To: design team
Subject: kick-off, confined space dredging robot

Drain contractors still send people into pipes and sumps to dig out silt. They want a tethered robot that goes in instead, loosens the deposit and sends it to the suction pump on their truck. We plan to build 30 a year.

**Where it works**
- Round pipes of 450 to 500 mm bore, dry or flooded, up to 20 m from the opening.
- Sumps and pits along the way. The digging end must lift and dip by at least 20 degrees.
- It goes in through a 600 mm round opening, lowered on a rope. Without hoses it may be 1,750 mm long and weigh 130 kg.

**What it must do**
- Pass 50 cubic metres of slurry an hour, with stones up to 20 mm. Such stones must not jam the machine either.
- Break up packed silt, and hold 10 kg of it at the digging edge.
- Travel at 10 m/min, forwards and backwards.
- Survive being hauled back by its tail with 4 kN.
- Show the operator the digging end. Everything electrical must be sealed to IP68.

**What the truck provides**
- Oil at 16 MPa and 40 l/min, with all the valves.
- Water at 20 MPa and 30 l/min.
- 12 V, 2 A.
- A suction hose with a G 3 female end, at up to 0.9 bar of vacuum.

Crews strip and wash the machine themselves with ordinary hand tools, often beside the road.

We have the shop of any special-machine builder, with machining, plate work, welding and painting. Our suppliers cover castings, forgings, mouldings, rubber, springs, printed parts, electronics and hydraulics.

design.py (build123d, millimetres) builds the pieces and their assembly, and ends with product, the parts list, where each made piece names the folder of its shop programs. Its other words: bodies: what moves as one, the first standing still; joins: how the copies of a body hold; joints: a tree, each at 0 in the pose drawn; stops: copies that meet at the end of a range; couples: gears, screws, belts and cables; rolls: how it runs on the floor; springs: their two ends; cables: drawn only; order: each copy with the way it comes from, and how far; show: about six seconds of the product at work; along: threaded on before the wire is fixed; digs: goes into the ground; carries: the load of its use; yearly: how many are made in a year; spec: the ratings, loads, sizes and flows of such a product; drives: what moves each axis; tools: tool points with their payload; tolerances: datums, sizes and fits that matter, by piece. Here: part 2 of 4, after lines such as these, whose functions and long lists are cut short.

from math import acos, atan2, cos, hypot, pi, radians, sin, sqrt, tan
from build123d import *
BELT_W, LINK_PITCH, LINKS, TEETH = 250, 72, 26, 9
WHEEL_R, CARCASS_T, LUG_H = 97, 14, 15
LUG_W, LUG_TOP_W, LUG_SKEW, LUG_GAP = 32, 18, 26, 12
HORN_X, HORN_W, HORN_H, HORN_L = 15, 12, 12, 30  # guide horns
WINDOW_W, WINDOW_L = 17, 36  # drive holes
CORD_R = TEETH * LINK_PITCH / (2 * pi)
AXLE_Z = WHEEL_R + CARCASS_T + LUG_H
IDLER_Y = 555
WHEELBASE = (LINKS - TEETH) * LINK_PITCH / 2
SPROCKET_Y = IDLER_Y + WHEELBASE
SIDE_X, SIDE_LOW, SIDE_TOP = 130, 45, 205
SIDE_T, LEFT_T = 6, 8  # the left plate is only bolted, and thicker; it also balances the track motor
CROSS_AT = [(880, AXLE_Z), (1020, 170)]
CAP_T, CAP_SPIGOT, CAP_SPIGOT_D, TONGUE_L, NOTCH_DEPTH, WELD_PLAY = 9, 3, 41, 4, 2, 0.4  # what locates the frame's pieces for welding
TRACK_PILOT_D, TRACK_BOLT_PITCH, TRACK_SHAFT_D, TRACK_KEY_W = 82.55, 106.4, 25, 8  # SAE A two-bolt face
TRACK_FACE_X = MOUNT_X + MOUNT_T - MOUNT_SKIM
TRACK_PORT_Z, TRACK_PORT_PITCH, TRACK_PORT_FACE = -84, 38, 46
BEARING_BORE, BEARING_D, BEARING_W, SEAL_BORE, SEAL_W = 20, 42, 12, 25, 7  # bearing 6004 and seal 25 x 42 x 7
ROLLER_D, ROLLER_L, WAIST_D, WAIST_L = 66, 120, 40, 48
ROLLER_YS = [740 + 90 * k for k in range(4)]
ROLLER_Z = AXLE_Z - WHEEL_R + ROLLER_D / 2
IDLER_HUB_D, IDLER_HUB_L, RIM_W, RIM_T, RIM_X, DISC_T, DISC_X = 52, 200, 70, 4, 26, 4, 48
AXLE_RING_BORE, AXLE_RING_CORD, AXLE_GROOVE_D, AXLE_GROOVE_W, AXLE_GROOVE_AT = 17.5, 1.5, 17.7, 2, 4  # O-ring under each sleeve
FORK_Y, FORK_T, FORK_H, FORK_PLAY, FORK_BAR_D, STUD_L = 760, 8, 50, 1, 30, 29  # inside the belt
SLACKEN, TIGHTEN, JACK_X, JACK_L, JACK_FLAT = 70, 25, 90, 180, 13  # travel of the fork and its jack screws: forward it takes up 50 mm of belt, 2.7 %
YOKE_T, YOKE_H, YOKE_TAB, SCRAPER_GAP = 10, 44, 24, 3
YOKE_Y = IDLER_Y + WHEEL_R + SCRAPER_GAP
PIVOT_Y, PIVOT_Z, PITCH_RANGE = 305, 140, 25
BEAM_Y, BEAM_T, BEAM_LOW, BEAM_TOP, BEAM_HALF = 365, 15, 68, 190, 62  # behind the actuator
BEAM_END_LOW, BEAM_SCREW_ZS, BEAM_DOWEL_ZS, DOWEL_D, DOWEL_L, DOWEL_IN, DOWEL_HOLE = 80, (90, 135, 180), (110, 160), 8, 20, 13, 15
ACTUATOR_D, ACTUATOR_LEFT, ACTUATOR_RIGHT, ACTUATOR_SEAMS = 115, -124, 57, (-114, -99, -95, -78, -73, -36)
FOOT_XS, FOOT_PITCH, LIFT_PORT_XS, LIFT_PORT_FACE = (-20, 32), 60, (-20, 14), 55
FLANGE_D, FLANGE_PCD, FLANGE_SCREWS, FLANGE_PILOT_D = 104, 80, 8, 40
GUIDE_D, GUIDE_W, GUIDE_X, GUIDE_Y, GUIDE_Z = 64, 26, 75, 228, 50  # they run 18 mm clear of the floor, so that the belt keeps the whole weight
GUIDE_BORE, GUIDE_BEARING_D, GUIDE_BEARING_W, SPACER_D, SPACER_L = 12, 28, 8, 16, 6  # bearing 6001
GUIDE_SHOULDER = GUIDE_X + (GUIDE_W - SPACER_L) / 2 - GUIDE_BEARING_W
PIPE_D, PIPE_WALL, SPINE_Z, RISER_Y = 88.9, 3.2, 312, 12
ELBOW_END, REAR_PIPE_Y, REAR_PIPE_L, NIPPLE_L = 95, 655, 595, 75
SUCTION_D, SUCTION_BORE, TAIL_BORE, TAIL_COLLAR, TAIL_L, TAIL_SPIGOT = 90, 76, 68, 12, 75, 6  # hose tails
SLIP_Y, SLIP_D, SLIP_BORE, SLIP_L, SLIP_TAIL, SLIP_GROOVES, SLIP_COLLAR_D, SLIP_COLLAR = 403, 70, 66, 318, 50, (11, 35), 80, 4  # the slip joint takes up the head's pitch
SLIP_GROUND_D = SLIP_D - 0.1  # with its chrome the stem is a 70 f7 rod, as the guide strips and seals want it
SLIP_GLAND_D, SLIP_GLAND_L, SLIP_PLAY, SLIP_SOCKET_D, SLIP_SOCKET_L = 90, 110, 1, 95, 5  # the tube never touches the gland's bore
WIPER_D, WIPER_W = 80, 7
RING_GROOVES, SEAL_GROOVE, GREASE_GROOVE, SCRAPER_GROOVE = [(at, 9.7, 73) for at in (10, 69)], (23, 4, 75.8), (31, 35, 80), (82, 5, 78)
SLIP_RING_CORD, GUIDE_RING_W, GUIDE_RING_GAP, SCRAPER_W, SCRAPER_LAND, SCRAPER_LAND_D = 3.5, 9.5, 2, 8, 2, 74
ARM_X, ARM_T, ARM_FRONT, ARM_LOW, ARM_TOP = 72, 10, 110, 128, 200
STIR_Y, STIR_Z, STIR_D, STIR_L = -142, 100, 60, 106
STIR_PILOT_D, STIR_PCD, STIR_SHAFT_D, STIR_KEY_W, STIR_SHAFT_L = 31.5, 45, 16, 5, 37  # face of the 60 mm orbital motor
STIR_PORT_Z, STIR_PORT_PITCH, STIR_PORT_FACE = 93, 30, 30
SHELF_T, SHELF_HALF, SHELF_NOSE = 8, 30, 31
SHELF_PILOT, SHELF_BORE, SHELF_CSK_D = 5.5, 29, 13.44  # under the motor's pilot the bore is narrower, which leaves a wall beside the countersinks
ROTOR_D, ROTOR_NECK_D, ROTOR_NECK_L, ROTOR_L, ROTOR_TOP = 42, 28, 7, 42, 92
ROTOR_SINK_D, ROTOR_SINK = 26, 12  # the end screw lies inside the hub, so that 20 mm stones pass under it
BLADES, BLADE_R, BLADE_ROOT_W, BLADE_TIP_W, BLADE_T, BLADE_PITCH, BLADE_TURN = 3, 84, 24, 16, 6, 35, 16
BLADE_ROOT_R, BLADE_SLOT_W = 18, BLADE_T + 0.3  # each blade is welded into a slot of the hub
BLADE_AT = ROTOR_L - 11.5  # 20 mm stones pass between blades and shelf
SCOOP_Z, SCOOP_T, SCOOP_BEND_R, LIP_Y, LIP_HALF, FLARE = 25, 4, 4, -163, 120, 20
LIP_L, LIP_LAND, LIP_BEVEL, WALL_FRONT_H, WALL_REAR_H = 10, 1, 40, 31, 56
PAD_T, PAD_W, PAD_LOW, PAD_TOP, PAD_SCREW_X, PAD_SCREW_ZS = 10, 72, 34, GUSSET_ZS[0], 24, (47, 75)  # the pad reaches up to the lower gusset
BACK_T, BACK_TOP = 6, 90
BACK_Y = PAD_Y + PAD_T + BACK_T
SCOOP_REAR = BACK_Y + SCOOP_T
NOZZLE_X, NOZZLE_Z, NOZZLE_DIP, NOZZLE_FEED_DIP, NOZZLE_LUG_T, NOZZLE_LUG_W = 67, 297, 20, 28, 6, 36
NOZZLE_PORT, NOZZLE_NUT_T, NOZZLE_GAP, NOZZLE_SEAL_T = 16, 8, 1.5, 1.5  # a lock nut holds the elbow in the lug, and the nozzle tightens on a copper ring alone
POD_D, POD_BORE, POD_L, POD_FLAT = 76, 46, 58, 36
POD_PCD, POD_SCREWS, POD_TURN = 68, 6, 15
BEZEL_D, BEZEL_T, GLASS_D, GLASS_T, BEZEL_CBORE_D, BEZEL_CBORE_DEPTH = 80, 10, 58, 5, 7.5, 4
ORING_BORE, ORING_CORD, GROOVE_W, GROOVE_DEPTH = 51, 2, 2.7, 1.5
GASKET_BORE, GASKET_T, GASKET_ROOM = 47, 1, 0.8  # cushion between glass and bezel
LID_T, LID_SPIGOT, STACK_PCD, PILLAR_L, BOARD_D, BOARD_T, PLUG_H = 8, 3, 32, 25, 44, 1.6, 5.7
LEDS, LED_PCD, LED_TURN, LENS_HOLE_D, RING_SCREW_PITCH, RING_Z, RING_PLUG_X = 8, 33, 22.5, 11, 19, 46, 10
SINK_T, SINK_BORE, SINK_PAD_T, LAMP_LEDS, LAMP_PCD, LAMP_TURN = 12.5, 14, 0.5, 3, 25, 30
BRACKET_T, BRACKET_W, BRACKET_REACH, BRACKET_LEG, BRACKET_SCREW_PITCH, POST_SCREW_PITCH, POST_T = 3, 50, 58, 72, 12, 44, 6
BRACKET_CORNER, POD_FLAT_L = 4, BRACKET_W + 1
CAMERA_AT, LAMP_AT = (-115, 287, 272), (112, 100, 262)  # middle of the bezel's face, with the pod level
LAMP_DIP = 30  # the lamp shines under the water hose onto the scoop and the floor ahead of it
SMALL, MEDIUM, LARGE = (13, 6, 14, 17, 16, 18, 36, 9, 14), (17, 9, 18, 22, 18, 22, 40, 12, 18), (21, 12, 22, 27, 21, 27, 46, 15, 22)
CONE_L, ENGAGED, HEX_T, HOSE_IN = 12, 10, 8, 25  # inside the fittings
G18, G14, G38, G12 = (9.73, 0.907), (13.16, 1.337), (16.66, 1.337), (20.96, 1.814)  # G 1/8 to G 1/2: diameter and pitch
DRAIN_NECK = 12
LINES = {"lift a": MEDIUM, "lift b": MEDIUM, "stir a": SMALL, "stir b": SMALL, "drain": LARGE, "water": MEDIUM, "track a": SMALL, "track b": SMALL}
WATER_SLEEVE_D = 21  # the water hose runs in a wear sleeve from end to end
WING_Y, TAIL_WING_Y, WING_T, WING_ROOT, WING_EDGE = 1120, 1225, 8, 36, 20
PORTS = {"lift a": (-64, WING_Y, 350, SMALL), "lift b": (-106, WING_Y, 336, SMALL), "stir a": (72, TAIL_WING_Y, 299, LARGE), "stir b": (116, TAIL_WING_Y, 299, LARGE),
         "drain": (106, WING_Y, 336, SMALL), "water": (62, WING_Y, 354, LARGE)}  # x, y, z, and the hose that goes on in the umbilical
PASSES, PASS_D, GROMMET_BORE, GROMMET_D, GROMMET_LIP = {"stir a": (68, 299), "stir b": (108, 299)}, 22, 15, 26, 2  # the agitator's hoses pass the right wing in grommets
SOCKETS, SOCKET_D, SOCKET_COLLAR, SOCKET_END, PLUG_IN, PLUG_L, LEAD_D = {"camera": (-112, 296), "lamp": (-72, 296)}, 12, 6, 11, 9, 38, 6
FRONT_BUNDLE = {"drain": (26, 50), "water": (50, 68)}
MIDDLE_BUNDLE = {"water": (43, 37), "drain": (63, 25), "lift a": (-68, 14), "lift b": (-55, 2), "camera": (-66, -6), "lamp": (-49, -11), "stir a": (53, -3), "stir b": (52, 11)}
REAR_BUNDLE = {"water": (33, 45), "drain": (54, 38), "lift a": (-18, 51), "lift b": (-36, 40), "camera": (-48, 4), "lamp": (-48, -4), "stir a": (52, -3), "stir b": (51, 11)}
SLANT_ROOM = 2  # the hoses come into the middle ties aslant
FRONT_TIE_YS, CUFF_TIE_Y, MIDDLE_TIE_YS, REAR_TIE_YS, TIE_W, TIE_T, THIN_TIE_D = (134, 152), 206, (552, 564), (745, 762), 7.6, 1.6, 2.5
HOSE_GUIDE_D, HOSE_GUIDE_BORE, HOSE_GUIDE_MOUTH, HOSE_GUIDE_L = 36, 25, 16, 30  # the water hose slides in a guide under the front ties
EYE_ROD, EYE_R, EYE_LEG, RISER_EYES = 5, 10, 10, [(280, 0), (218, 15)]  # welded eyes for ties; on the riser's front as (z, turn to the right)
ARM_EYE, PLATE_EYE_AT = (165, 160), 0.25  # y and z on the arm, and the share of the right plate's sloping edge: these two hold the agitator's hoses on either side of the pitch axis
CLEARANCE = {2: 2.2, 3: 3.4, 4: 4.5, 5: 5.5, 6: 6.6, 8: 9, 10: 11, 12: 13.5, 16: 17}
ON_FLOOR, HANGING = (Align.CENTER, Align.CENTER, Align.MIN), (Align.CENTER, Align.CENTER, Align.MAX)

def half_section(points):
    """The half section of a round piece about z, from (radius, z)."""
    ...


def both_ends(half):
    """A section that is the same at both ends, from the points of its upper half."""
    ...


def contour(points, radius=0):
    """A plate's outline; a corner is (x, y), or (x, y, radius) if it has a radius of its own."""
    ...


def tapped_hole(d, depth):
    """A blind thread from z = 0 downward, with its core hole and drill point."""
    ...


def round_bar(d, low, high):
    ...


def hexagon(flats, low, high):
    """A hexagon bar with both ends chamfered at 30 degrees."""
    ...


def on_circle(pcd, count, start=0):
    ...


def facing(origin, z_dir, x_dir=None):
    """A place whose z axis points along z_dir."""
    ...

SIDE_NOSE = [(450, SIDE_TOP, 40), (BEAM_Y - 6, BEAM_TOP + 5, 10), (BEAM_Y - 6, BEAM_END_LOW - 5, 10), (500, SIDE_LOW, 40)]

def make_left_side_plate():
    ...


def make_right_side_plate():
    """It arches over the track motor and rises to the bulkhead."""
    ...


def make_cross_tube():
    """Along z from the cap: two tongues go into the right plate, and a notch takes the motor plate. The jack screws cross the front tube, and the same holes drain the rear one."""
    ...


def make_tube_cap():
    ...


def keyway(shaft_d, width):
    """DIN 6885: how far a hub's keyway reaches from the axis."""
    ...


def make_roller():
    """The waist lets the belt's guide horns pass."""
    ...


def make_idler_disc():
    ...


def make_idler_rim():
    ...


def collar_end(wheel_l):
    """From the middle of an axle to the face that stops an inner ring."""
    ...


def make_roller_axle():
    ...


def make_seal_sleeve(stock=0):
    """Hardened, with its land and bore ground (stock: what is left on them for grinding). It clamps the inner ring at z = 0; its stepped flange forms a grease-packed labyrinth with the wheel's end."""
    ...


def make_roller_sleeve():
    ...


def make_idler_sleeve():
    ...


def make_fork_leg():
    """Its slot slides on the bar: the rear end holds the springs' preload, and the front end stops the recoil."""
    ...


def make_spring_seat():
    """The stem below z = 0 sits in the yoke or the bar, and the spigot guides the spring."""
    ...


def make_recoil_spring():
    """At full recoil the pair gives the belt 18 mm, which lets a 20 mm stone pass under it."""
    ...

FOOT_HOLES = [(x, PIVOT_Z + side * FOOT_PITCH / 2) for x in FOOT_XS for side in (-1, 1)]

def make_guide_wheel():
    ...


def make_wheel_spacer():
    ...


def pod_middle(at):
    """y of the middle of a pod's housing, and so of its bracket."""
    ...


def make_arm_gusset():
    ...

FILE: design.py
def make_motor_shelf():
    half = [(SHELF_HALF, STIR_Y - SHELF_NOSE, 4), (SHELF_HALF, STIR_Y + 50), (PIPE_D / 2 + 2, RISER_Y - 16)]
    with BuildPart() as shelf:
        with BuildSketch():
            add(contour(half + [(-p[0], *p[1:]) for p in reversed(half)]))
            with Locations((0, RISER_Y)):
                Circle(PIPE_D / 2 + 0.2, mode=Mode.SUBTRACT)
        extrude(amount=SHELF_T)
        with Locations((0, STIR_Y, SHELF_T)):
            add(Solid.revolve(half_section([(0, 0), (STIR_PILOT_D / 2 + 0.5, 0), (STIR_PILOT_D / 2, -0.5), (STIR_PILOT_D / 2, -SHELF_PILOT), (SHELF_BORE / 2, -SHELF_PILOT),
                                            (SHELF_BORE / 2, -SHELF_T - 1), (0, -SHELF_T - 1)]), 360, Axis.Z), mode=Mode.SUBTRACT)
        with Locations([facing((x, STIR_Y + y, 0), (0, 0, -1)) for x, y in on_circle(STIR_PCD, 3, 90)]):
            CounterSinkHole(CLEARANCE[6] / 2, SHELF_CSK_D / 2, counter_sink_angle=90)
    return shelf.part


PAD_HOLES = [(side * PAD_SCREW_X, z) for side in (-1, 1) for z in PAD_SCREW_ZS]


def make_scoop_pad():
    with BuildPart() as pad:
        with BuildSketch():
            with Locations((0, (PAD_LOW + PAD_TOP) / 2)):
                RectangleRounded(PAD_W, PAD_TOP - PAD_LOW, 5)
        extrude(amount=PAD_T)
        with Locations(PAD_HOLES):
            Hole(8 / 2)
    return pad.part


def floor_half(y):
    """Half the width of the scoop's flat floor."""
    return LIP_HALF - (y - LIP_Y) * tan(radians(FLARE))


WALL_L = (SCOOP_REAR - LIP_Y - LIP_L) / cos(radians(FLARE))
WALL_TOP = [(0, WALL_FRONT_H - 6), (6, WALL_FRONT_H), (WALL_L * 0.55, WALL_REAR_H - 10), (WALL_L * 0.6, WALL_REAR_H), (WALL_L - 8, WALL_REAR_H), (WALL_L, WALL_REAR_H - 8)]  # (along the wall, above the underside)


def make_scoop():
    """A trapezoid floor with two folded walls; the lip is ground to a bevel."""
    outer, flare = SCOOP_BEND_R + SCOOP_T, radians(FLARE)
    along, outward, start = Vector(-sin(flare), cos(flare), 0), Vector(cos(flare), sin(flare), 0), Vector(floor_half(LIP_Y + LIP_L), LIP_Y + LIP_L, 0)
    with BuildPart() as scoop:
        with BuildSketch(Plane(start, outward, -along)):
            with Locations((0, outer)):
                Circle(outer)
                Circle(SCOOP_BEND_R, mode=Mode.SUBTRACT)
            Rectangle(outer, outer, align=(Align.MIN, Align.MIN), mode=Mode.INTERSECT)
        extrude(amount=-WALL_L)
        with BuildSketch(Plane(start + outward * SCOOP_BEND_R, along, outward)):
            add(contour([(0, outer), *WALL_TOP, (WALL_L, outer)]))
        extrude(amount=SCOOP_T)
        mirror(about=Plane.YZ)
        extrude(contour([(LIP_HALF, LIP_Y), (floor_half(SCOOP_REAR), SCOOP_REAR), (-floor_half(SCOOP_REAR), SCOOP_REAR), (-LIP_HALF, LIP_Y)]), amount=SCOOP_T)
        extrude(Plane.YZ * contour([(LIP_Y, LIP_LAND), (LIP_Y + (SCOOP_T - LIP_LAND) / tan(radians(LIP_BEVEL)), SCOOP_T), (LIP_Y, SCOOP_T)]), amount=LIP_HALF, both=True, mode=Mode.SUBTRACT)
    return scoop.part


def make_scoop_back():
    half, low = floor_half(BACK_Y) + SCOOP_BEND_R / cos(radians(FLARE)) - 0.05, SCOOP_Z + SCOOP_T
    side = [(half - 5, low), (half, low + 5), (half, SCOOP_Z + WALL_REAR_H - 6), (PAD_W / 2 - 2, BACK_TOP, 4)]
    with BuildPart() as back:
        with BuildSketch():
            add(contour(side + [(-p[0], *p[1:]) for p in reversed(side)]))
            with Locations(PAD_HOLES):
                Circle(CLEARANCE[8] / 2, mode=Mode.SUBTRACT)
        extrude(amount=BACK_T)
    return back.part


def make_nozzle_lug():
    reach = NOZZLE_X - PIPE_D / 2
    with BuildPart() as lug:
        with BuildSketch():
            Circle(NOZZLE_LUG_W / 2)
            Rectangle(reach, NOZZLE_LUG_W, align=(Align.MAX, Align.CENTER))
            Circle(G12[0] / 2 + 0.27, mode=Mode.SUBTRACT)
        extrude(amount=NOZZLE_LUG_T)
    return lug.part


def make_hose_eye():
    """A U of rod that stands on z = 0, with its legs side by side along x."""
    with BuildPart() as eye:
        with BuildSketch(Plane.XY.offset(EYE_LEG)):
            with Locations((-EYE_R, 0)):
                Circle(EYE_ROD / 2)
        revolve(axis=Axis((0, 0, EYE_LEG), (0, 1, 0)), revolution_arc=180)
        with Locations((-EYE_R, 0), (EYE_R, 0)):
            Cylinder(EYE_ROD / 2, EYE_LEG, align=ON_FLOOR)
    return eye.part


BLADE_PLACES = [Pos(0, 0, BLADE_AT) * Rot(0, 0, -360 * k / BLADES) * Rot(BLADE_PITCH, 0, 0) for k in range(BLADES)]


def make_agitator_hub():
    """The neck's face at z = 0 stops on the shoulder of the motor's shaft, and shields its seal from grit."""
    bore, r = STIR_SHAFT_D / 2, ROTOR_D / 2
    with BuildPart() as hub:
        revolve(half_section([(bore + 0.5, 0), (ROTOR_NECK_D / 2 - 0.5, 0), (ROTOR_NECK_D / 2, 0.5), (ROTOR_NECK_D / 2, ROTOR_NECK_L), (r - 1, ROTOR_NECK_L), (r, ROTOR_NECK_L + 1), (r, ROTOR_L - 1), (r - 1, ROTOR_L), (ROTOR_SINK_D / 2, ROTOR_L), (ROTOR_SINK_D / 2, ROTOR_L - ROTOR_SINK), (bore, ROTOR_L - ROTOR_SINK), (bore, 0.5)]), Axis.Z)
        Box(keyway(STIR_SHAFT_D, STIR_KEY_W), STIR_KEY_W, ROTOR_L, align=(Align.MIN, Align.CENTER, Align.MIN), mode=Mode.SUBTRACT)
        with Locations([place * Pos(BLADE_ROOT_R, 0) for place in BLADE_PLACES]):
            Box(r, ROTOR_D, BLADE_SLOT_W, align=(Align.MIN, Align.CENTER, Align.CENTER), mode=Mode.SUBTRACT)
    return hub.part


def make_blade():
    """x runs from the hub's axis to the tip; it tapers from its root, which stands on the floor of the hub's slot."""
    with BuildPart() as blade:
        extrude(contour([(BLADE_ROOT_R, -BLADE_ROOT_W / 2), (BLADE_R, -BLADE_TIP_W / 2, 3), (BLADE_R, BLADE_TIP_W / 2, 3), (BLADE_ROOT_R, BLADE_ROOT_W / 2)]), amount=BLADE_T)
    return blade.part


# ---------------------------------------------------------------- camera and lamp pods (z points forward, the housing's rear face at 0)

POD_HOLES, STACK_HOLES = on_circle(POD_PCD, POD_SCREWS, POD_TURN), on_circle(STACK_PCD, 3, 90)
POD_THREAD, POD_FLAT_THREAD, STACK_THREAD = 10, 8.5, 7
GROOVE_D = ORING_BORE + ORING_CORD


def make_pod_housing():
    with BuildPart() as housing:
        Cylinder(POD_D / 2, POD_L, align=ON_FLOOR)
        Hole(POD_BORE / 2)
        chamfer(housing.edges().filter_by(GeomType.CIRCLE), 0.5)
        for face in (facing((0, 0, POD_L), (0, 0, 1)), facing((0, 0, 0), (0, 0, -1), (1, 0, 0))):
            with Locations(face):
                add(round_bar(GROOVE_D + GROOVE_W, -GROOVE_DEPTH, 0) - round_bar(GROOVE_D - GROOVE_W, -GROOVE_DEPTH, 0), mode=Mode.SUBTRACT)
        with Locations([facing((x, y, z), (0, 0, way)) for x, y in POD_HOLES for z, way in ((POD_L, 1), (0, -1))]):
            add(tapped_hole(4, POD_THREAD), mode=Mode.SUBTRACT)
        for side in (-1, 1):  # seats for the bracket's legs
            with Locations(facing((0, side * POD_FLAT, POD_L / 2), (0, side, 0))):
                Box(POD_D, POD_FLAT_L, POD_D, align=ON_FLOOR, mode=Mode.SUBTRACT)
                with Locations((-BRACKET_SCREW_PITCH / 2, 0), (BRACKET_SCREW_PITCH / 2, 0)):
                    add(tapped_hole(4, POD_FLAT_THREAD), mode=Mode.SUBTRACT)
    return housing.part


def make_bezel():
    r, window, recess = BEZEL_D / 2, POD_BORE / 2, GLASS_D / 2 + 0.15
    with BuildPart() as bezel:
        revolve(half_section([(recess + 0.5, 0), (r - 0.5, 0), (r, 0.5), (r, BEZEL_T - 1), (r - 1, BEZEL_T), (window + 1.5, BEZEL_T), (window, BEZEL_T - 1.5), (window, GLASS_T + GASKET_ROOM), (recess, GLASS_T + GASKET_ROOM), (recess, 0.5)]), Axis.Z)
        with Locations([(x, y, BEZEL_T) for x, y in POD_HOLES]):
            CounterBoreHole(CLEARANCE[4] / 2, BEZEL_CBORE_D / 2, BEZEL_CBORE_DEPTH)
    return bezel.part


def make_pod_lid():
    r, spigot = POD_D / 2, POD_BORE / 2 - 0.05
    with BuildPart() as lid:
        revolve(half_section([(12 / 2, -LID_T), (r - 1, -LID_T), (r, 1 - LID_T), (r, -0.5), (r - 0.5, 0), (spigot, 0), (spigot, LID_SPIGOT - 0.5), (spigot - 0.5, LID_SPIGOT), (12 / 2, LID_SPIGOT)]), Axis.Z)  # M12 x 1.5 for the gland
        with Locations(POD_HOLES):
            Hole(CLEARANCE[4] / 2)
        with Locations([(x, y, LID_SPIGOT) for x, y in STACK_HOLES]):
            add(tapped_hole(3, STACK_THREAD), mode=Mode.SUBTRACT)
    return lid.part


def make_pod_bracket():
    """A U: the web lies on z = 0, and the legs rise along z."""
    half = POD_FLAT + BRACKET_T
    with BuildPart() as bracket:
        with BuildSketch(Plane.YZ):
            add(contour([(-half, BRACKET_LEG), (-half, 0, 2 * BRACKET_T + 1), (half, 0, 2 * BRACKET_T + 1), (half, BRACKET_LEG), (POD_FLAT, BRACKET_LEG),
                         (POD_FLAT, BRACKET_T, BRACKET_T + 1), (-POD_FLAT, BRACKET_T, BRACKET_T + 1), (-POD_FLAT, BRACKET_LEG)]))
        extrude(amount=BRACKET_W / 2, both=True)
        fillet(bracket.edges().filter_by(Axis.Y).group_by(Axis.Z)[-1], BRACKET_CORNER)
        with Locations((0, -POST_SCREW_PITCH / 2), (0, POST_SCREW_PITCH / 2)):
            Hole(CLEARANCE[6] / 2)
        with Locations([(0, 0, BRACKET_REACH + side * BRACKET_SCREW_PITCH / 2) for side in (-1, 1)]):
            Cylinder(CLEARANCE[4] / 2, 2 * half, rotation=(90, 0, 0), mode=Mode.SUBTRACT)
    return bracket.part


def make_heat_sink():
    """It carries the lamp's heat to the housing's bore."""
    with BuildPart() as sink:
        Cylinder(POD_BORE / 2 - 0.1, SINK_T, align=ON_FLOOR)
        chamfer(sink.edges().filter_by(GeomType.CIRCLE), 0.5)
        Hole(SINK_BORE / 2)
        with Locations(STACK_HOLES):
            Hole(CLEARANCE[3] / 2)
    return sink.part


def make_thermal_pad():
    """It insulates the lamp board's copper from the sink."""
    with BuildPart() as pad:
        Cylinder(BOARD_D / 2, SINK_PAD_T, align=ON_FLOOR)
        Hole(SINK_BORE / 2)
        with Locations(STACK_HOLES):
            Hole(CLEARANCE[3] / 2)
    return pad.part


RING_HOLES, LAMP_PLACES = on_circle(RING_SCREW_PITCH, 2, 90), on_circle(LAMP_PCD, LAMP_LEDS, LAMP_TURN)


def make_ring_board():
    with BuildPart() as board:
        with BuildSketch():
            Circle(BOARD_D / 2)
            Circle(LENS_HOLE_D / 2, mode=Mode.SUBTRACT)
            with Locations(RING_HOLES):
                Circle(CLEARANCE[2] / 2, mode=Mode.SUBTRACT)
        extrude(amount=BOARD_T)
    return board.part


def make_lamp_board():
    with BuildPart() as board:
        with BuildSketch():
            Circle(BOARD_D / 2)
            with Locations(STACK_HOLES):
                Circle(3.2 / 2, mode=Mode.SUBTRACT)
        extrude(amount=BOARD_T)
    return board.part


# ---------------------------------------------------------------- bought units

def on_belt(s):
    """The place on the belt's inner face s mm along the cord from the back of the sprocket: z points outward, y across."""
    s, bend = (s + pi * CORD_R / 2) % (LINKS * LINK_PITCH), pi * CORD_R
    if s < bend:
        centre, angle = WHEELBASE, s / CORD_R - pi / 2
    elif s < bend + WHEELBASE:
        centre, angle = WHEELBASE - (s - bend), pi / 2
    elif s < 2 * bend + WHEELBASE:
        centre, angle = 0, (s - WHEELBASE) / CORD_R - pi / 2
    else:
        centre, angle = s - 2 * bend - WHEELBASE, -pi / 2
    return facing((centre + WHEEL_R * cos(angle), WHEEL_R * sin(angle), 0), (cos(angle), sin(angle), 0), (-sin(angle), cos(angle), 0))


def make_track():
    """Steel-cored rubber belt about the idler's axis: staggered lugs, and a drive hole between each two cores."""
    def lug(side):
        ends = [(-LUG_SKEW / 2, side * LUG_GAP), (LUG_SKEW / 2, side * BELT_W / 2)]
        return Solid.make_loft([Wire.make_polygon([(ends[k][0] + way * w / 2, ends[k][1], z) for k, way in ((0, -1), (0, 1), (1, 1), (1, -1))]) for w, z in ((LUG_W, 6), (LUG_TOP_W, CARCASS_T + LUG_H + 1))], ruled=True)

    horn = Solid.extrude(Face(Wire.make_polygon([(-HORN_L / 2, -HORN_W / 2, 3), (HORN_L / 2, -HORN_W / 2, 3), (HORN_L / 5, -HORN_W / 2, -HORN_H), (-HORN_L / 5, -HORN_W / 2, -HORN_H)])), (0, HORN_W, 0))
    with BuildPart() as belt:
        with BuildSketch():
            with Locations((WHEELBASE / 2, 0)):
                SlotCenterToCenter(WHEELBASE, 2 * (WHEEL_R + CARCASS_T))
                SlotCenterToCenter(WHEELBASE, 2 * WHEEL_R, mode=Mode.SUBTRACT)
        extrude(amount=BELT_W / 2, both=True)
        add([on_belt((k + side / 4) * LINK_PITCH) * lug(side) for k in range(LINKS) for side in (-1, 1)])
        with BuildSketch():
            with Locations((WHEELBASE / 2, 0)):
                SlotCenterToCenter(WHEELBASE, 2 * AXLE_Z)
        extrude(amount=BELT_W, both=True, mode=Mode.INTERSECT)
        add([on_belt((k + 0.5) * LINK_PITCH) * Pos(0, side * HORN_X) * horn for k in range(LINKS) for side in (-1, 1)])
        with Locations([on_belt(k * LINK_PITCH) for k in range(LINKS)]):
            Box(WINDOW_L, WINDOW_W, 2 * CARCASS_T + 4, mode=Mode.SUBTRACT)
    return belt.part


def seam(d, z):
    """The joint line between two plates of a motor."""
    return round_bar(d + 2, z - 0.4, z + 0.4) - round_bar(d - 1, z - 0.4, z + 0.4)


TRACK_PORTS = [facing((TRACK_PORT_FACE, side * TRACK_PORT_PITCH / 2, TRACK_PORT_Z), (1, 0, 0), (0, 0, 1)) for side in (-1, 1)]
TRACK_FLANGE_T, TRACK_SHOULDER, TRACK_SHAFT_END, PORT_DEPTH = 13, 18, 55, 14


def make_track_motor():
    """Orbital motor, 160 cm3: the SAE A face at z = 0, the ports toward +x."""
    with BuildPart() as motor:
        revolve(half_section([(0, -140), (42, -140), (44, -138), (44, -104), (42, -102), (42, 0), (TRACK_PILOT_D / 2 - 0.03, 0), (TRACK_PILOT_D / 2 - 0.03, 6), (14.3, 6), (14.3, -80), (0, -80)]), Axis.Z)
        with BuildSketch():
            add(contour([(0, 78, 14), (-60, 0, 46), (0, -78, 14), (60, 0, 46)]))
            Circle(30, mode=Mode.SUBTRACT)
            with Locations(on_circle(TRACK_BOLT_PITCH, 2, 90)):
                Circle(CLEARANCE[12] / 2, mode=Mode.SUBTRACT)
        extrude(amount=-TRACK_FLANGE_T)
        with Locations((18, 0, TRACK_PORT_Z)):
            Box(TRACK_PORT_FACE - 18, 72, 34, align=(Align.MIN, Align.CENTER, Align.CENTER))
        with Locations(TRACK_PORTS):
            Cylinder(G12[0] / 2, PORT_DEPTH, align=HANGING, mode=Mode.SUBTRACT)
        add([seam(88, z) for z in (-109, -129)], mode=Mode.SUBTRACT)
        with BuildSketch(Plane.XY.offset(-140)):  # the end cover's tie bolts
            with PolarLocations(34, 7):
                RegularPolygon(7.5, 6)
        extrude(amount=-5)
    return motor.part


def shaft_with_key(d, collar_d, inside, shoulder, end, width, key_l, thread):
    """A motor's output shaft along z, with a keyseat toward +x and a thread in its end."""
    with BuildPart() as shaft:
        revolve(half_section([(0, inside), (collar_d / 2, inside), (collar_d / 2, shoulder), (d / 2 - 0.01, shoulder), (d / 2 - 0.01, end - 0.5), (d / 2 - 0.5, end), (thread / 2, end), (thread / 2, end - 2.5 * thread), (0, end - 2.5 * thread)]), Axis.Z)
        with BuildSketch(Plane((d / 2 - KEY_SEAT[width], 0, (shoulder + end) / 2), (0, 0, 1), (1, 0, 0))):
            SlotOverall(key_l, width)
        extrude(amount=width, mode=Mode.SUBTRACT)
    return shaft.part


KEY_SEAT, KEY_H, KEY_L, STIR_SHOULDER = {5: 3, 8: 4}, {5: 5, 8: 7}, {5: 16, 8: 32}, STIR_Z - ROTOR_TOP


def make_track_motor_shaft():
    return shaft_with_key(TRACK_SHAFT_D, 28.5, -79.9, TRACK_SHOULDER, TRACK_SHAFT_END, TRACK_KEY_W, KEY_L[TRACK_KEY_W], 8)


def make_agitator_motor_shaft():
    return shaft_with_key(STIR_SHAFT_D, 20, -44.9, STIR_SHOULDER, STIR_SHAFT_L, STIR_KEY_W, KEY_L[STIR_KEY_W], 6)


def make_key(width):
    with BuildPart() as key:
        with BuildSketch():
            SlotOverall(KEY_L[width], width)
        extrude(amount=KEY_H[width])
    return key.part


STIR_PORTS = [facing((-STIR_PORT_FACE, side * STIR_PORT_PITCH / 2, STIR_PORT_Z), (-1, 0, 0), (0, 0, 1)) for side in (-1, 1)]
STIR_DRAIN = facing((STIR_D / 2 - 1, 0, STIR_PORT_Z), (1, 0, 0), (0, 0, 1))
STIR_THREAD = 12


def make_agitator_motor():
    """Side-port orbital motor, 20 cm3: its face at z = 0, the shaft toward -z."""
    r, cover = STIR_D / 2, STIR_L - 26
    with BuildPart() as motor:
        revolve(half_section([(10.05, -5), (STIR_PILOT_D / 2 - 0.03, -5), (STIR_PILOT_D / 2 - 0.03, 0), (r - 1, 0), (r, 1), (r, STIR_L), (0, STIR_L), (0, 45), (10.05, 45)]), Axis.Z)
        extrude(Plane.XY.offset(cover) * contour([(-STIR_PORT_FACE, -27, 2), (0, -r + 0.2), (0, r - 0.2), (-STIR_PORT_FACE, 27, 2)]), amount=STIR_L - cover)
        with Locations(STIR_PORTS):
            Cylinder(G38[0] / 2, PORT_DEPTH, align=HANGING, mode=Mode.SUBTRACT)
        with Locations(STIR_DRAIN):
            Cylinder(G18[0] / 2, PORT_DEPTH, align=HANGING, mode=Mode.SUBTRACT)
            Cylinder(9, 3, align=ON_FLOOR, mode=Mode.SUBTRACT)
        with Locations(on_circle(STIR_PCD, 3, 90)):
            Cylinder(6 / 2, STIR_THREAD, align=ON_FLOOR, mode=Mode.SUBTRACT)
        with Locations([(x, y, STIR_L) for x, y in ((-19, 0), (19, 11), (19, -11))]):  # the end cover's three screws
            add(round_bar(11, -2, 0) - round_bar(9, -2, -0.5) + hexagon(5, -3, 1), mode=Mode.SUBTRACT)
    return motor.part


LIFT_PORTS = [facing((0, LIFT_PORT_FACE, x), (0, 1, 0)) for x in LIFT_PORT_XS]
FOOT_PLACES = [facing((BEAM_Y - PIVOT_Y, z - PIVOT_Z, x), (1, 0, 0)) for x, z in FOOT_HOLES]
FOOT_THREAD, FLANGE_THREAD = 18, 13


def make_actuator_housing():
    """Helical rotary actuator along z, with its foot toward +x and its ports on top."""
    r, left = ACTUATOR_D / 2, ACTUATOR_LEFT
    with BuildPart() as housing:
        revolve(half_section([(0, left - 1.5), (17, left - 1.5), (18, left), (r - 2, left), (r, left + 2), (r, ACTUATOR_RIGHT - 1), (r - 1, ACTUATOR_RIGHT), (30.05, ACTUATOR_RIGHT), (30.05, -100), (0, -100)]), Axis.Z)
        add([seam(ACTUATOR_D, z) for z in ACTUATOR_SEAMS], mode=Mode.SUBTRACT)
        with Locations((32, 0, sum(FOOT_XS) / 2)):
            Box(BEAM_Y - PIVOT_Y - 32, FOOT_PITCH + 26, 80, align=(Align.MIN, Align.CENTER, Align.CENTER))
        with Locations(FOOT_PLACES):
            Cylinder(10 / 2, FOOT_THREAD, align=HANGING, mode=Mode.SUBTRACT)
        with Locations(LIFT_PORTS):
            Cylinder(G14[0] / 2, PORT_DEPTH, align=HANGING, mode=Mode.SUBTRACT)
            Cylinder(13.5, 5, align=ON_FLOOR, mode=Mode.SUBTRACT)
        with Locations(on_circle(96, 8, 22.5)):  # end cover screws
            add(round_bar(10, left - 3, left) - hexagon(5, left - 4, left - 0.5))
        with Locations([Rot(0, 0, a) * facing((0, r - 1.5, -66), (0, 1, 0)) for a in (8, 28)]):  # bleed plugs
            add(round_bar(11, 0, 2.5) - hexagon(5, 1, 4))
    return housing.part


def make_actuator_output():
    with BuildPart() as output:
        revolve(half_section([(0, -99.9), (30, -99.9), (30, ACTUATOR_RIGHT + 0.5), (FLANGE_D / 2, ACTUATOR_RIGHT + 0.5), (FLANGE_D / 2, ARM_X), (FLANGE_PILOT_D / 2, ARM_X), (FLANGE_PILOT_D / 2, ARM_X + 4), (FLANGE_PILOT_D / 2 - 1, ARM_X + 5), (0, ARM_X + 5)]), Axis.Z)
        with Locations([(x, y, ARM_X) for x, y in on_circle(FLANGE_PCD, FLANGE_SCREWS, 22.5)]):
            Cylinder(8 / 2, FLANGE_THREAD, align=HANGING, mode=Mode.SUBTRACT)
    return output.part


def make_ring(bore, outside, length):
    """Washers, bearing rings and plain hoses."""
    with BuildPart() as ring:
        Cylinder(outside / 2, length, align=ON_FLOOR)
        Hole(bore / 2)
    return ring.part


def make_shaft_seal():
    """Radial lip seal: its closed back at z = 0 lies toward the bearing and its open side faces out, so that the water's pressure closes the lip."""
    lip, r = SEAL_BORE / 2, BEARING_D / 2
    with BuildPart() as seal:
        revolve(half_section([(r, SEAL_W), (r, 0), (lip + 1, 0), (lip, 1), (lip + 0.8, 3), (lip, SEAL_W - 2), (lip + 1, SEAL_W - 0.5), (lip + 3, SEAL_W - 0.5), (lip + 3, 2), (r - 2, 2), (r - 2, SEAL_W)]), Axis.Z)
    return seal.part


def make_wiper():
    """Metal-cased rod wiper, its lip toward +z."""
    lip, r = SLIP_GROUND_D / 2, WIPER_D / 2
    with BuildPart() as wiper:
        revolve(half_section([(r, 0), (r, WIPER_W), (lip + 2.5, WIPER_W), (lip + 2.5, 4), (lip + 1, WIPER_W), (lip, WIPER_W), (lip, WIPER_W - 1), (lip + 1, 0)]), Axis.Z)
    return wiper.part


def make_scraper():
    """Snap-in rod scraper: its heel lies in the groove, and its lip points toward +z."""
    lip, (_, heel, d), neck = SLIP_GROUND_D / 2, SCRAPER_GROOVE, SCRAPER_LAND_D / 2 - 0.1
    with BuildPart() as scraper:
        revolve(half_section([(d / 2, 0), (d / 2, heel), (neck, heel), (neck, heel + 1), (lip + 0.5, SCRAPER_W), (lip, SCRAPER_W), (lip, SCRAPER_W - 1), (lip + 0.6, heel - 1), (lip + 0.6, 0)]), Axis.Z)
    return scraper.part


def make_guide_ring():
    """A length of strip, cut aslant at both ends and curled into its groove."""
    with BuildPart() as ring:
        add(make_ring(SLIP_D, RING_GROOVES[0][2], GUIDE_RING_W))
        with Locations((SLIP_D / 2, 0, GUIDE_RING_W / 2)):
            Box(GUIDE_RING_W, GUIDE_RING_GAP, 2 * GUIDE_RING_W, rotation=(45, 0, 0), mode=Mode.SUBTRACT)
    return ring.part


def make_oring(bore, cord):
    with BuildPart() as ring:
        Torus((bore + cord) / 2, cord / 2)
    return ring.part


def make_window():
    with BuildPart() as glass:
        Cylinder(GLASS_D / 2, GLASS_T, align=ON_FLOOR)
        chamfer(glass.edges().filter_by(GeomType.CIRCLE), 0.3)
    return glass.part


MODULE_Z = LID_SPIGOT + PILLAR_L
LAMP_BOARD_Z = MODULE_Z + SINK_T + SINK_PAD_T


def make_video_module():
    """Board camera with its lens, two posts for the LED ring and a plug on its back."""
    top = RING_Z - MODULE_Z
    with BuildPart() as module:
        Cylinder(21, BOARD_T, align=ON_FLOOR)
        with Locations(STACK_HOLES):
            Hole(3.2 / 2)
        Box(14, 14, 8, align=ON_FLOOR)
        revolve(half_section([(0, 8), (6.5, 8), (6.5, top - 1), (5, top - 1), (5, top + 10), (2.5, top + 10), (2, top + 9), (0, top + 9.5)]), Axis.Z)
        with Locations(RING_HOLES):
            add(round_bar(4.4, 0, top) - round_bar(2, top - 6, top))
        with Locations((0, 0, -5)):
            Box(12, 5, 5, align=ON_FLOOR)
    return module.part


def make_lamp_lens():
    """Collimator on its holder, hollow over the LED."""
    with BuildPart() as lens:
        revolve(half_section([(3.6, 0), (5, 0), (7, 9), (7, 11), (0, 11), (0, 3.5), (3.6, 3.5)]), Axis.Z)
    return lens.part


def make_pillar():
    with BuildPart() as pillar:
        add(hexagon(5.5, 0, PILLAR_L))
        Cylinder(3 / 2, 6, align=HANGING)
        add(round_bar(3, PILLAR_L - 8, PILLAR_L), mode=Mode.SUBTRACT)
    return pillar.part

def make_gland():
    with BuildPart() as gland:
        revolve(half_section([(0, -8), (6, -8), (6, 5.5), (8.35, 5.5), (8.35, 16), (7.9, 17.2), (6, 22), (0, 22)]), Axis.Z)
        add(hexagon(15, 0, 3.5))
        Hole(LEAD_D / 2)
    return gland.part


SOCKET_FRONT, SOCKET_REAR = SOCKET_COLLAR + SOCKET_END, WING_T + 6 + SOCKET_END


def make_socket():
    """Potted feed-through with a sealed M12 socket at each end: the collar bears at z = 0, and the long end passes the plate."""
    with BuildPart() as socket:
        add([round_bar(SOCKET_D, -SOCKET_REAR, SOCKET_FRONT), hexagon(17, 0, SOCKET_COLLAR)])
    return socket.part


def make_plug():
    """Moulded onto its lead; the coupling nut's mouth is at z = 0."""
    with BuildPart() as plug:
        revolve(half_section([(SOCKET_D / 2, 0), (7.5, 0), (8, 0.5), (8, 13), (6.5, 13), (6.5, 14), (7.5, 14), (7.5, 26), (4.5, PLUG_L), (LEAD_D / 2, PLUG_L), (LEAD_D / 2, 24), (0, 24), (0, PLUG_IN), (SOCKET_D / 2, PLUG_IN)]), Axis.Z)
    return plug.part


def make_grommet():
    hole, r, face = PASS_D / 2, GROMMET_D / 2, WING_T / 2
    with BuildPart() as grommet:
        revolve(both_ends([(hole, face), (r, face), (r - 1, face + GROMMET_LIP), (GROMMET_BORE / 2 + 1, face + GROMMET_LIP), (GROMMET_BORE / 2, face)]), Axis.Z)
    return grommet.part


def make_hose_cuff(length):
    """The end of the suction hose, as far as it lies on its tail."""
    return make_ring(SUCTION_BORE, SUCTION_D, length)


def make_hose_clamp():
    """Worm-drive band, the screw's housing toward -x."""
    r = SUCTION_D / 2
    with BuildPart() as clamp:
        Cylinder(r + 0.8, 12)
        with Locations((-r - 4, 0, 0)):
            Cylinder(4.5, 20, rotation=(90, 0, 0))
            with Locations(Rot(-90, 0, 0)):
                add(hexagon(7, 10, 16))
        Hole(r - 0.1)
    return clamp.part


def hose_d(name):
    return WATER_SLEEVE_D if name == "water" else LINES[name][0] if name in LINES else LEAD_D


def held(bundle, room=0.2):
    """What a tie goes round besides the suction line, as (x, z, radius); the tie's head lies on the first."""
    return [(x, z, hose_d(name) / 2 + room) for name, (x, z) in bundle.items()]


def round_bundle(rounds, d, stand_off):
    """The outline that a band takes round the suction line and what lies on it."""
    circles = [(0, 0, d / 2 + stand_off)] + [(x, z, r + stand_off) for x, z, r in rounds]
    reach = lambda c, a: c[0] * cos(a) + c[1] * sin(a) + c[2]
    outermost = [max(circles, key=lambda c: reach(c, radians(a - 90))) for a in range(361)]
    chain = [c for k, c in enumerate(outermost) if k == 0 or c != outermost[k - 1]]
    angles = [atan2(b[1] - a[1], b[0] - a[0]) - acos((a[2] - b[2]) / hypot(b[0] - a[0], b[1] - a[1])) for a, b in zip(chain, chain[1:])]
    point = lambda c, a: (c[0] + c[2] * cos(a), c[1] + c[2] * sin(a))
    edges = []
    for a, b, before, angle in zip(chain, chain[1:], angles[-1:] + angles, angles):
        edges.append(Edge.make_three_point_arc(point(a, before), point(a, before + (angle - before) % (2 * pi) / 2), point(a, angle)))
        edges.append(Edge.make_line(point(a, angle), point(b, angle)))
    return Face(Wire(edges))


def make_tie(rounds, d, head_at=55):
    """A cable tie pulled round a bundle, its tail cut flush with the head."""
    x, z, r = rounds[0]
    with BuildPart() as tie:
        with BuildSketch():
            add(round_bundle(rounds, d, TIE_T))
            with Locations(Pos(x, z) * Rot(0, 0, head_at) * Pos(r - 0.2, 0)):
                Rectangle(8, 8, align=(Align.MIN, Align.CENTER))
            add(round_bundle(rounds, d, 0), mode=Mode.SUBTRACT)
        extrude(amount=TIE_W / 2, both=True)
    return tie.part


def make_nozzle():
    """Rotating jet nozzle along z, G 1/2 female at z = 0."""
    with BuildPart() as nozzle:
        revolve(half_section([(G12[0] / 2, 0), (14, 0), (14, 21), (16, 22), (16, 34), (11.5, 72), (9, 80), (4, 82), (3, 79), (1, 79), (1, 72), (6, 26), (6, NOZZLE_PORT), (G12[0] / 2, NOZZLE_PORT)]), Axis.Z)
        add(hexagon(30, 0, 16) - round_bar(26, 0, 16))
    return nozzle.part


def make_adapter(size, port, neck=0):
    """Straight adapter: the port's thread below z = 0, the cone above the hexagon."""
    flats = max(size[3], round(port[0] + 5))
    with BuildPart() as adapter:
        add([round_bar(port[0], -10, 0), hexagon(flats if not neck else flats - 3, neck, neck + HEX_T), round_bar(size[2], neck + HEX_T, neck + HEX_T + CONE_L)])
        if neck:
            add([hexagon(14, 0, 5), round_bar(12, 5, neck - 3), round_bar(18, neck - 3, neck)])
        Hole(min(size[1], port[0] - 4) / 2)
    return adapter.part


ELBOW_CORNER, ELBOW_BLOCK = 22, 26


def make_port_elbow(size, stud):
    """Adjustable G 1/2 elbow: the stud below z = 0, the cone toward +x."""
    with BuildPart() as elbow:
        add([round_bar(G12[0], -stud, 0), hexagon(27, 0, 7), round_bar(20, 7, 10)])
        with Locations((0, 0, ELBOW_CORNER)):
            Box(ELBOW_BLOCK, ELBOW_BLOCK - 2, ELBOW_BLOCK)
            fillet(elbow.edges(Select.LAST).filter_by(Axis.Y).group_by(Axis.Z)[-1].sort_by(Axis.X)[0], 10)
            with Locations(Rot(0, 90, 0)):
                add(round_bar(size[2], ELBOW_BLOCK / 2, ELBOW_BLOCK / 2 + CONE_L))
                add(round_bar(size[1], 0, ELBOW_BLOCK), mode=Mode.SUBTRACT)
        add(round_bar(size[1] + 1, -stud, ELBOW_CORNER + size[1] / 2 + 1), mode=Mode.SUBTRACT)
    return elbow.part


LOCK_NUT = {12: (18, 6), 14: (21, 7), 18: (27, 9), 22: (32, 10)}  # across flats, height


def union_stud(size):
    return WING_T + LOCK_NUT[size[2]][1] + CONE_L


def make_union(line):
    """Bulkhead union: the hexagon bears at z = 0, the long end passes the plate, and the short end has the size of the umbilical's hose."""
    size, rear = LINES[line], PORTS[line][3]
    with BuildPart() as union:
        add([round_bar(size[2], -union_stud(size), 0), hexagon(max(size[3], rear[3]), 0, HEX_T), round_bar(rear[2], HEX_T, HEX_T + CONE_L)])
        Hole(min(size[1], rear[1]) / 2)
    return union.part


def ferrule(size):
    """The crimping dies leave eight flats on it."""
    hose, bore, *_, d, length, _, _ = size
    r = d / 2 - 0.7
    with BuildPart() as sleeve:
        revolve(half_section([(bore / 2, 0), (d / 2 - 2, 0), (d / 2, 2), (d / 2, 5), (r, 7), (r, length - 1), (r - 0.8, length), (hose / 2, length), (hose / 2, length - HOSE_IN), (bore / 2, length - HOSE_IN)]), Axis.Z)
        with BuildSketch(Plane.XY.offset(8)):
            Circle(d)
            RegularPolygon(0.95 * r, 8, major_radius=False, rotation=22.5, mode=Mode.SUBTRACT)
        extrude(amount=length, mode=Mode.SUBTRACT)
    return sleeve.part


def ferrule_place(size, bent):
    """Where a hose end's ferrule begins, from the mouth of its nut."""
    nut_l, bend = size[4], size[8]
    return facing((bend + 2, 0, nut_l + 1 + bend), (1, 0, 0)) if bent else Pos(0, 0, nut_l + 3)


def make_hose_end(size, bent=False):
    """Swivel nut, tube and crimped ferrule; a bent one turns toward +x."""
    _, bore, thread, flats, nut_l, _, _, tube, bend = size
    crimped = ferrule_place(size, bent) * ferrule(size)
    with BuildPart() as end:
        add(hexagon(flats, 0, nut_l) - round_bar(thread, 0, ENGAGED) - round_bar(bore, 0, nut_l))
        add(round_bar(tube, nut_l, nut_l + (1 if bent else 3)) - round_bar(bore, 0, 2 * nut_l))
        if bent:
            with BuildSketch(Plane.XY.offset(nut_l + 1)):
                Circle(tube / 2)
                Circle(bore / 2, mode=Mode.SUBTRACT)
            revolve(axis=Axis((bend, 0, nut_l + 1), (0, 1, 0)), revolution_arc=90)
            add(ferrule_place(size, bent) * (round_bar(tube, -2, 0) - round_bar(bore, -2, 0)))
        add(crimped)
    return end.part


# ---------------------------------------------------------------- screws and nuts

SOCKET_HEAD = {3: (5.5, 2.5), 4: (7, 3), 6: (10, 5), 8: (13, 6), 10: (16, 8), 12: (18, 10)}  # head, key
BUTTON_HEAD = {6: (10.5, 3.3, 4), 8: (14, 4.4, 5), 10: (17.5, 5.5, 6)}  # head, height, key
PAN_HEAD = {2: (4, 1.6), 3: (5.6, 2.4)}
NUT = {12: (18, 10.8), 16: (24, 14.8)}


def shank(d, length):
    tip = min(0.12 * d, 0.6)
    return [(0, -length), (d / 2 - tip, -length), (d / 2, tip - length), (d / 2, 0)]


def make_socket_screw(d, length):
    head, key = SOCKET_HEAD[d]
    with BuildPart() as screw:
        revolve(half_section([*shank(d, length), (head / 2, 0), (head / 2, 0.9 * d), (head / 2 - 0.09 * d, d), (0, d)]), Axis.Z)
        add(hexagon(key, 0.45 * d, 2 * d), mode=Mode.SUBTRACT)
    return screw.part


def make_button_screw(d, length):
    head, height, key = BUTTON_HEAD[d]
    with BuildPart() as screw:
        with BuildSketch(Plane.XZ):
            with BuildLine():
                Polyline((0.2 * head, height), (0, height), *shank(d, length), (head / 2, 0), (head / 2, 0.15 * height))
                ThreePointArc((head / 2, 0.15 * height), (0.39 * head, 0.66 * height), (0.2 * head, height))
            make_face()
        revolve(axis=Axis.Z)
        add(hexagon(key, 0.35 * height, 2 * height), mode=Mode.SUBTRACT)
    return screw.part


def make_countersunk_screw(d, length):
    with BuildPart() as screw:
        revolve(half_section([*shank(d, length)[:3], (d / 2, -0.62 * d), (1.12 * d, 0), (0, 0)]), Axis.Z)
        add(hexagon(0.6 * d, -0.44 * d, d), mode=Mode.SUBTRACT)
    return screw.part


def make_pan_screw(d, length):
    head, height = PAN_HEAD[d]
    with BuildPart() as screw:
        revolve(half_section([*shank(d, length), (head / 2, 0), (head / 2, 0.45 * height), (0.3 * head, height), (0, height)]), Axis.Z)
        with Locations([Pos(0, 0, height) * Rot(0, 0, a) for a in (0, 90)]):
            Box(0.5 * head, 0.12 * head, height, mode=Mode.SUBTRACT)
    return screw.part


def make_hex_bolt(d, length):
    with BuildPart() as bolt:
        revolve(half_section([*shank(d, length), (0, 0)]), Axis.Z)
        add(hexagon(NUT[d][0], 0, 7.5))
    return bolt.part


def make_dowel():
    with BuildPart() as dowel:
        Cylinder(DOWEL_D / 2, DOWEL_L, align=ON_FLOOR)
        chamfer(dowel.edges().filter_by(GeomType.CIRCLE), 0.8)
    return dowel.part


def make_nut(d, flats, height):
    with BuildPart() as nut:
        add(hexagon(flats, 0, height))
        Hole(d / 2)
    return nut.part


# ---------------------------------------------------------------- places

RIGHT, LEFT, REAR, FRONT, UP, DOWN = (1, 0, 0), (-1, 0, 0), (0, 1, 0), (0, -1, 0), (0, 0, 1), (0, 0, -1)
SIDES = (-1, 1)


def across(x, y=0, z=0, side=1):
    """z along the robot's x, toward that side; a plate's sketch then lies in the robot's y and z."""
    return facing((x, y, z), (side, 0, 0))


def outside(side, y, z):
    """A place on a side plate's outer face."""
    return across(side * (SIDE_X + (SIDE_T if side > 0 else LEFT_T)), y, z, side)


def upright(y):
    """A plate whose sketch lies in the robot's x and z, and whose thickness runs forward from y."""
    return facing((0, y, 0), FRONT)


WHEELS = [(IDLER_Y, AXLE_Z, IDLER_HUB_L)] + [(y, ROLLER_Z, ROLLER_L) for y in ROLLER_YS]
SEATS = [across(side * collar_end(length), y, z, side) for y, z, length in WHEELS for side in SIDES]
TRACK_MOTOR = facing((TRACK_FACE_X, SPROCKET_Y, AXLE_Z), LEFT, REAR)
SPROCKET_HUB = TRACK_MOTOR * Pos(0, 0, TRACK_SHOULDER)
SPRING_SEATS = [facing((side * JACK_X, y, AXLE_Z), way) for y, way in ((YOKE_Y + YOKE_T, REAR), (FORK_Y - JACK_FLAT, FRONT)) for side in SIDES]
ACTUATOR = across(0, PIVOT_Y, PIVOT_Z)
SLIP_GLAND = facing((0, REAR_PIPE_Y, SPINE_Z), FRONT)
GLAND_MOUTH = facing((0, REAR_PIPE_Y - SLIP_GLAND_L, SPINE_Z), REAR)
GUIDES = [across(side * GUIDE_SHOULDER, GUIDE_Y, GUIDE_Z, side) for side in SIDES]
STIR_MOTOR = Pos(0, STIR_Y, STIR_Z)
STIR_SHAFT = STIR_MOTOR * Rot(0, 0, BLADE_TURN) * Rot(180, 0, 0)
ROTOR = STIR_SHAFT * Pos(0, 0, STIR_SHOULDER)
NOZZLE = Pos(NOZZLE_X, RISER_Y, NOZZLE_Z) * Rot(90 + NOZZLE_DIP, 0, 0) * Pos(0, 0, -NOZZLE_LUG_T / 2)
NOZZLE_ELBOW = NOZZLE * Rot(0, 0, -NOZZLE_FEED_DIP) * Rot(180, 0, 0)
NOSE_EDGE = Edge.make_line(*((SIDE_X + SIDE_T / 2, y, z) for y, z, _ in reversed(SIDE_NOSE[:2])))
EYES = [*(Pos(0, RISER_Y, z) * Rot(0, 0, turn) * facing((0, -sqrt((PIPE_D / 2) ** 2 - (EYE_R - EYE_ROD / 2) ** 2), 0), FRONT) for z, turn in RISER_EYES), across(ARM_X + ARM_T, *ARM_EYE),
        facing(NOSE_EDGE @ PLATE_EYE_AT, tuple(Vector(RIGHT).cross(NOSE_EDGE % 0)), NOSE_EDGE % 0)]
POD_MIDDLES = [Pos(at[0], pod_middle(at), at[2]) * Rot(dip, 0, 0) for at, dip in ((CAMERA_AT, 0), (LAMP_AT, LAMP_DIP))]
PODS = [middle * facing((0, POD_L / 2, 0), FRONT) for middle in POD_MIDDLES]
BRACKETS = [middle * across(-side * BRACKET_REACH, side=side) for middle, side in zip(POD_MIDDLES, SIDES)]
UNIONS = {name: facing((x, y + WING_T, z), REAR) for name, (x, y, z, _) in PORTS.items()}
SOCKET_PLACES = {name: facing((x, WING_Y, z), FRONT) for name, (x, z) in SOCKETS.items()}
FRONT_PLUGS = {name: place * Pos(0, 0, SOCKET_FRONT - PLUG_IN) for name, place in SOCKET_PLACES.items()}
REAR_PLUGS = {name: place * facing((0, 0, PLUG_IN - SOCKET_REAR), DOWN) for name, place in SOCKET_PLACES.items()}
TRACK_ELBOWS = [TRACK_MOTOR * port * Rot(0, 0, 180) for port in TRACK_PORTS]
ON_ADAPTER = Pos(0, 0, HEX_T + CONE_L - ENGAGED)
ON_ELBOW = Pos(0, 0, ELBOW_CORNER) * Rot(0, 90, 0) * Pos(0, 0, ELBOW_BLOCK / 2 + CONE_L - ENGAGED)

# The hose ends of each line: at the machine, in front of the bulkhead, and behind it
MACHINE_ENDS = {"stir a": STIR_MOTOR * STIR_PORTS[0] * ON_ADAPTER * Rot(0, 0, 15), "stir b": STIR_MOTOR * STIR_PORTS[1] * ON_ADAPTER * Rot(0, 0, 15),
                "track a": TRACK_ELBOWS[0] * ON_ELBOW * Rot(0, 0, 230), "track b": TRACK_ELBOWS[1] * ON_ELBOW * Rot(0, 0, 230),
                "lift a": ACTUATOR * LIFT_PORTS[0] * ON_ADAPTER * Rot(0, 0, 8), "lift b": ACTUATOR * LIFT_PORTS[1] * ON_ADAPTER * Rot(0, 0, 12),
                "drain": STIR_MOTOR * STIR_DRAIN * Pos(0, 0, DRAIN_NECK) * ON_ADAPTER * Rot(0, 0, -22), "water": NOZZLE_ELBOW * ON_ELBOW}
FRONT_ENDS = {name: place * Pos(0, 0, ENGAGED - union_stud(LINES[name])) * Rot(180, 0, 0) for name, place in UNIONS.items()}
REAR_ENDS = {name: place * ON_ADAPTER for name, place in UNIONS.items()}

# Ties round a pair of hoses: z runs along the pair toward the rear
SMALL_PAIR = facing((22, -58, 243), (0.6, 0.66, -0.45), (0, 0.45, 0.66))
MEDIUM_PAIR, MEDIUM_PITCH = facing((-70, 927, 348), (-0.2, 1, 0), (-0.8, -0.16, -0.55)), 19
LARGE_PAIR = facing((46, 670, 359), REAR, (-0.6, 0, 0.8))
ARM_PAIR, PLATE_PAIR = facing((102, ARM_EYE[0], 174), (0, 1, -0.3)), facing((113, 374, 225), (-0.1, 1, 0.95))  # the agitator's hoses at their two eyes
LOOSE_PAIR, LOOSE_PITCH = facing((72, 500, 328), REAR, (-0.74, 0, 0.67)), 72
WIDE_PAIR, WIDE_PITCH = facing((72, 967, 351), REAR, (-0.9, 0, 0.4)), 39
LIFT_FERRULE = MACHINE_ENDS["lift b"] * ferrule_place(MEDIUM, True) * Pos(0, 0, MEDIUM[6] / 2) * Rot(0, 0, 195)
LIFT_SPAN = facing((-39, 455, 267), (-0.27, 0.9, 0.32)) * Rot(0, 0, 30)  # two ties hold the lamp's lead to the actuator's right hose, on its ferrule and over the idler; x points at the lead
LEAD_TIES = [(LIFT_FERRULE, MEDIUM[5]), (LIFT_SPAN, MEDIUM[0])]
LEFT_TAIL_PAIR, RIGHT_TAIL_PAIR, TAIL_PITCH = facing((-85, 1206, 342), REAR, (-0.95, 0, -0.32)), facing((83, 1230, 345), REAR, (0.92, 0, -0.38)), 44


def lines(size, among=LINES):
    return [name for name in among if LINES[name] is size]


def straight_ends(size):
    """The straight hose ends of one size, as {(line, where): place}."""
    ends = {}
    for name in PORTS:
        if LINES[name] is size:
            ends[name, "front"] = FRONT_ENDS[name]
        if name == "water" and size is MEDIUM:
            ends[name, "machine"] = MACHINE_ENDS[name]
        if PORTS[name][3] is size:
            ends[name, "rear"] = REAR_ENDS[name]
    return ends


if __name__ == "__main__":
    cross_tube, tube_cap, idler_rim, idler_disc, fork_leg = make_cross_tube(), make_tube_cap(), make_idler_rim(), make_idler_disc(), make_fork_leg()
    roller, roller_axle, roller_sleeve, idler_sleeve, shaft_seal = make_roller(), make_roller_axle(), make_roller_sleeve(), make_idler_sleeve(), make_shaft_seal()
    seal_sleeve, spring_seat, recoil_spring, dowel = make_seal_sleeve(), make_spring_seat(), make_recoil_spring(), make_dowel()
    guide_wheel, wheel_spacer, arm_gusset, blade = make_guide_wheel(), make_wheel_spacer(), make_arm_gusset(), make_blade()
    pod_housing, bezel, pod_lid, pod_bracket, window, oring = make_pod_housing(), make_bezel(), make_pod_lid(), make_pod_bracket(), make_window(), make_oring(ORING_BORE, ORING_CORD)
    pillar, gland, lamp_lens, socket, plug, hose_clamp = make_pillar(), make_gland(), make_lamp_lens(), make_socket(), make_plug(), make_hose_clamp()
    front_tie, middle_tie, rear_tie = make_tie([(*FRONT_BUNDLE["water"], HOSE_GUIDE_D / 2)], SUCTION_D, 35), make_tie(held(MIDDLE_BUNDLE, SLANT_ROOM), SLIP_GLAND_D), make_tie(held(REAR_BUNDLE), PIPE_D)
    gasket, axle_ring = make_ring(GASKET_BORE, GLASS_D - 1, GASKET_T), make_oring(AXLE_RING_BORE, AXLE_RING_CORD)
    wheel_inner, wheel_outer = make_ring(BEARING_BORE, 27, BEARING_W), make_ring(27.1, BEARING_D, BEARING_W)
    guide_inner, guide_outer = make_ring(GUIDE_BORE, 17.1, GUIDE_BEARING_W), make_ring(17.2, GUIDE_BEARING_D, GUIDE_BEARING_W)
    roller_screw, frame_screw, axle_screw, motor_screw = make_button_screw(10, 25), make_button_screw(10, 20), make_socket_screw(10, 25), make_socket_screw(12, 25)
    button_m8, socket_m8, short_m8, nose_screw, foot_screw = make_button_screw(8, 20), make_socket_screw(8, 20), make_socket_screw(8, 16), make_button_screw(8, 25), make_countersunk_screw(10, 30)
    socket_m6, shelf_screw, post_screw, pod_screw, lid_screw, bracket_screw = make_socket_screw(6, 16), make_countersunk_screw(6, 16), make_button_screw(6, 10), make_socket_screw(4, 12), make_socket_screw(4, 16), make_socket_screw(4, 10)
    module_screw, lamp_screw, ring_screw, jack_screw = make_pan_screw(3, 6), make_pan_screw(3, 20), make_pan_screw(2, 6), make_hex_bolt(12, JACK_L)
    nut_m12, nut_m16, washer_m12, washer_m16 = make_nut(12, *NUT[12]), make_nut(16, *NUT[16]), make_ring(13, 24, 2.5), make_ring(17, 30, 3)
    lock_nut = {d: make_nut(d, *sizes) for d, sizes in LOCK_NUT.items()}
    straight_end, bent_end = ({size: make_hose_end(size, bent) for size in (SMALL, MEDIUM, LARGE)} for bent in (False, True))
    stir_union, lift_union, grommet, guide_ring, hose_eye = make_union("stir a"), make_union("lift a"), make_grommet(), make_guide_ring(), make_hose_eye()
    stir_adapter, lift_adapter, track_elbow = make_adapter(SMALL, G38), make_adapter(MEDIUM, G14), make_port_elbow(SMALL, 12)
    jack_tube_y = CROSS_AT[0][0]

    assembly = Compound(children=[
        across(SIDE_X) * make_right_side_plate(),  # Right side plate-1
        across(-SIDE_X - LEFT_T) * make_left_side_plate(),  # Left side plate-1
        *[across(CAP_T - SIDE_X, y, z) * cross_tube for y, z in CROSS_AT],  # Cross tube
        *[across(-SIDE_X, y, z) * tube_cap for y, z in CROSS_AT],  # Tube cap
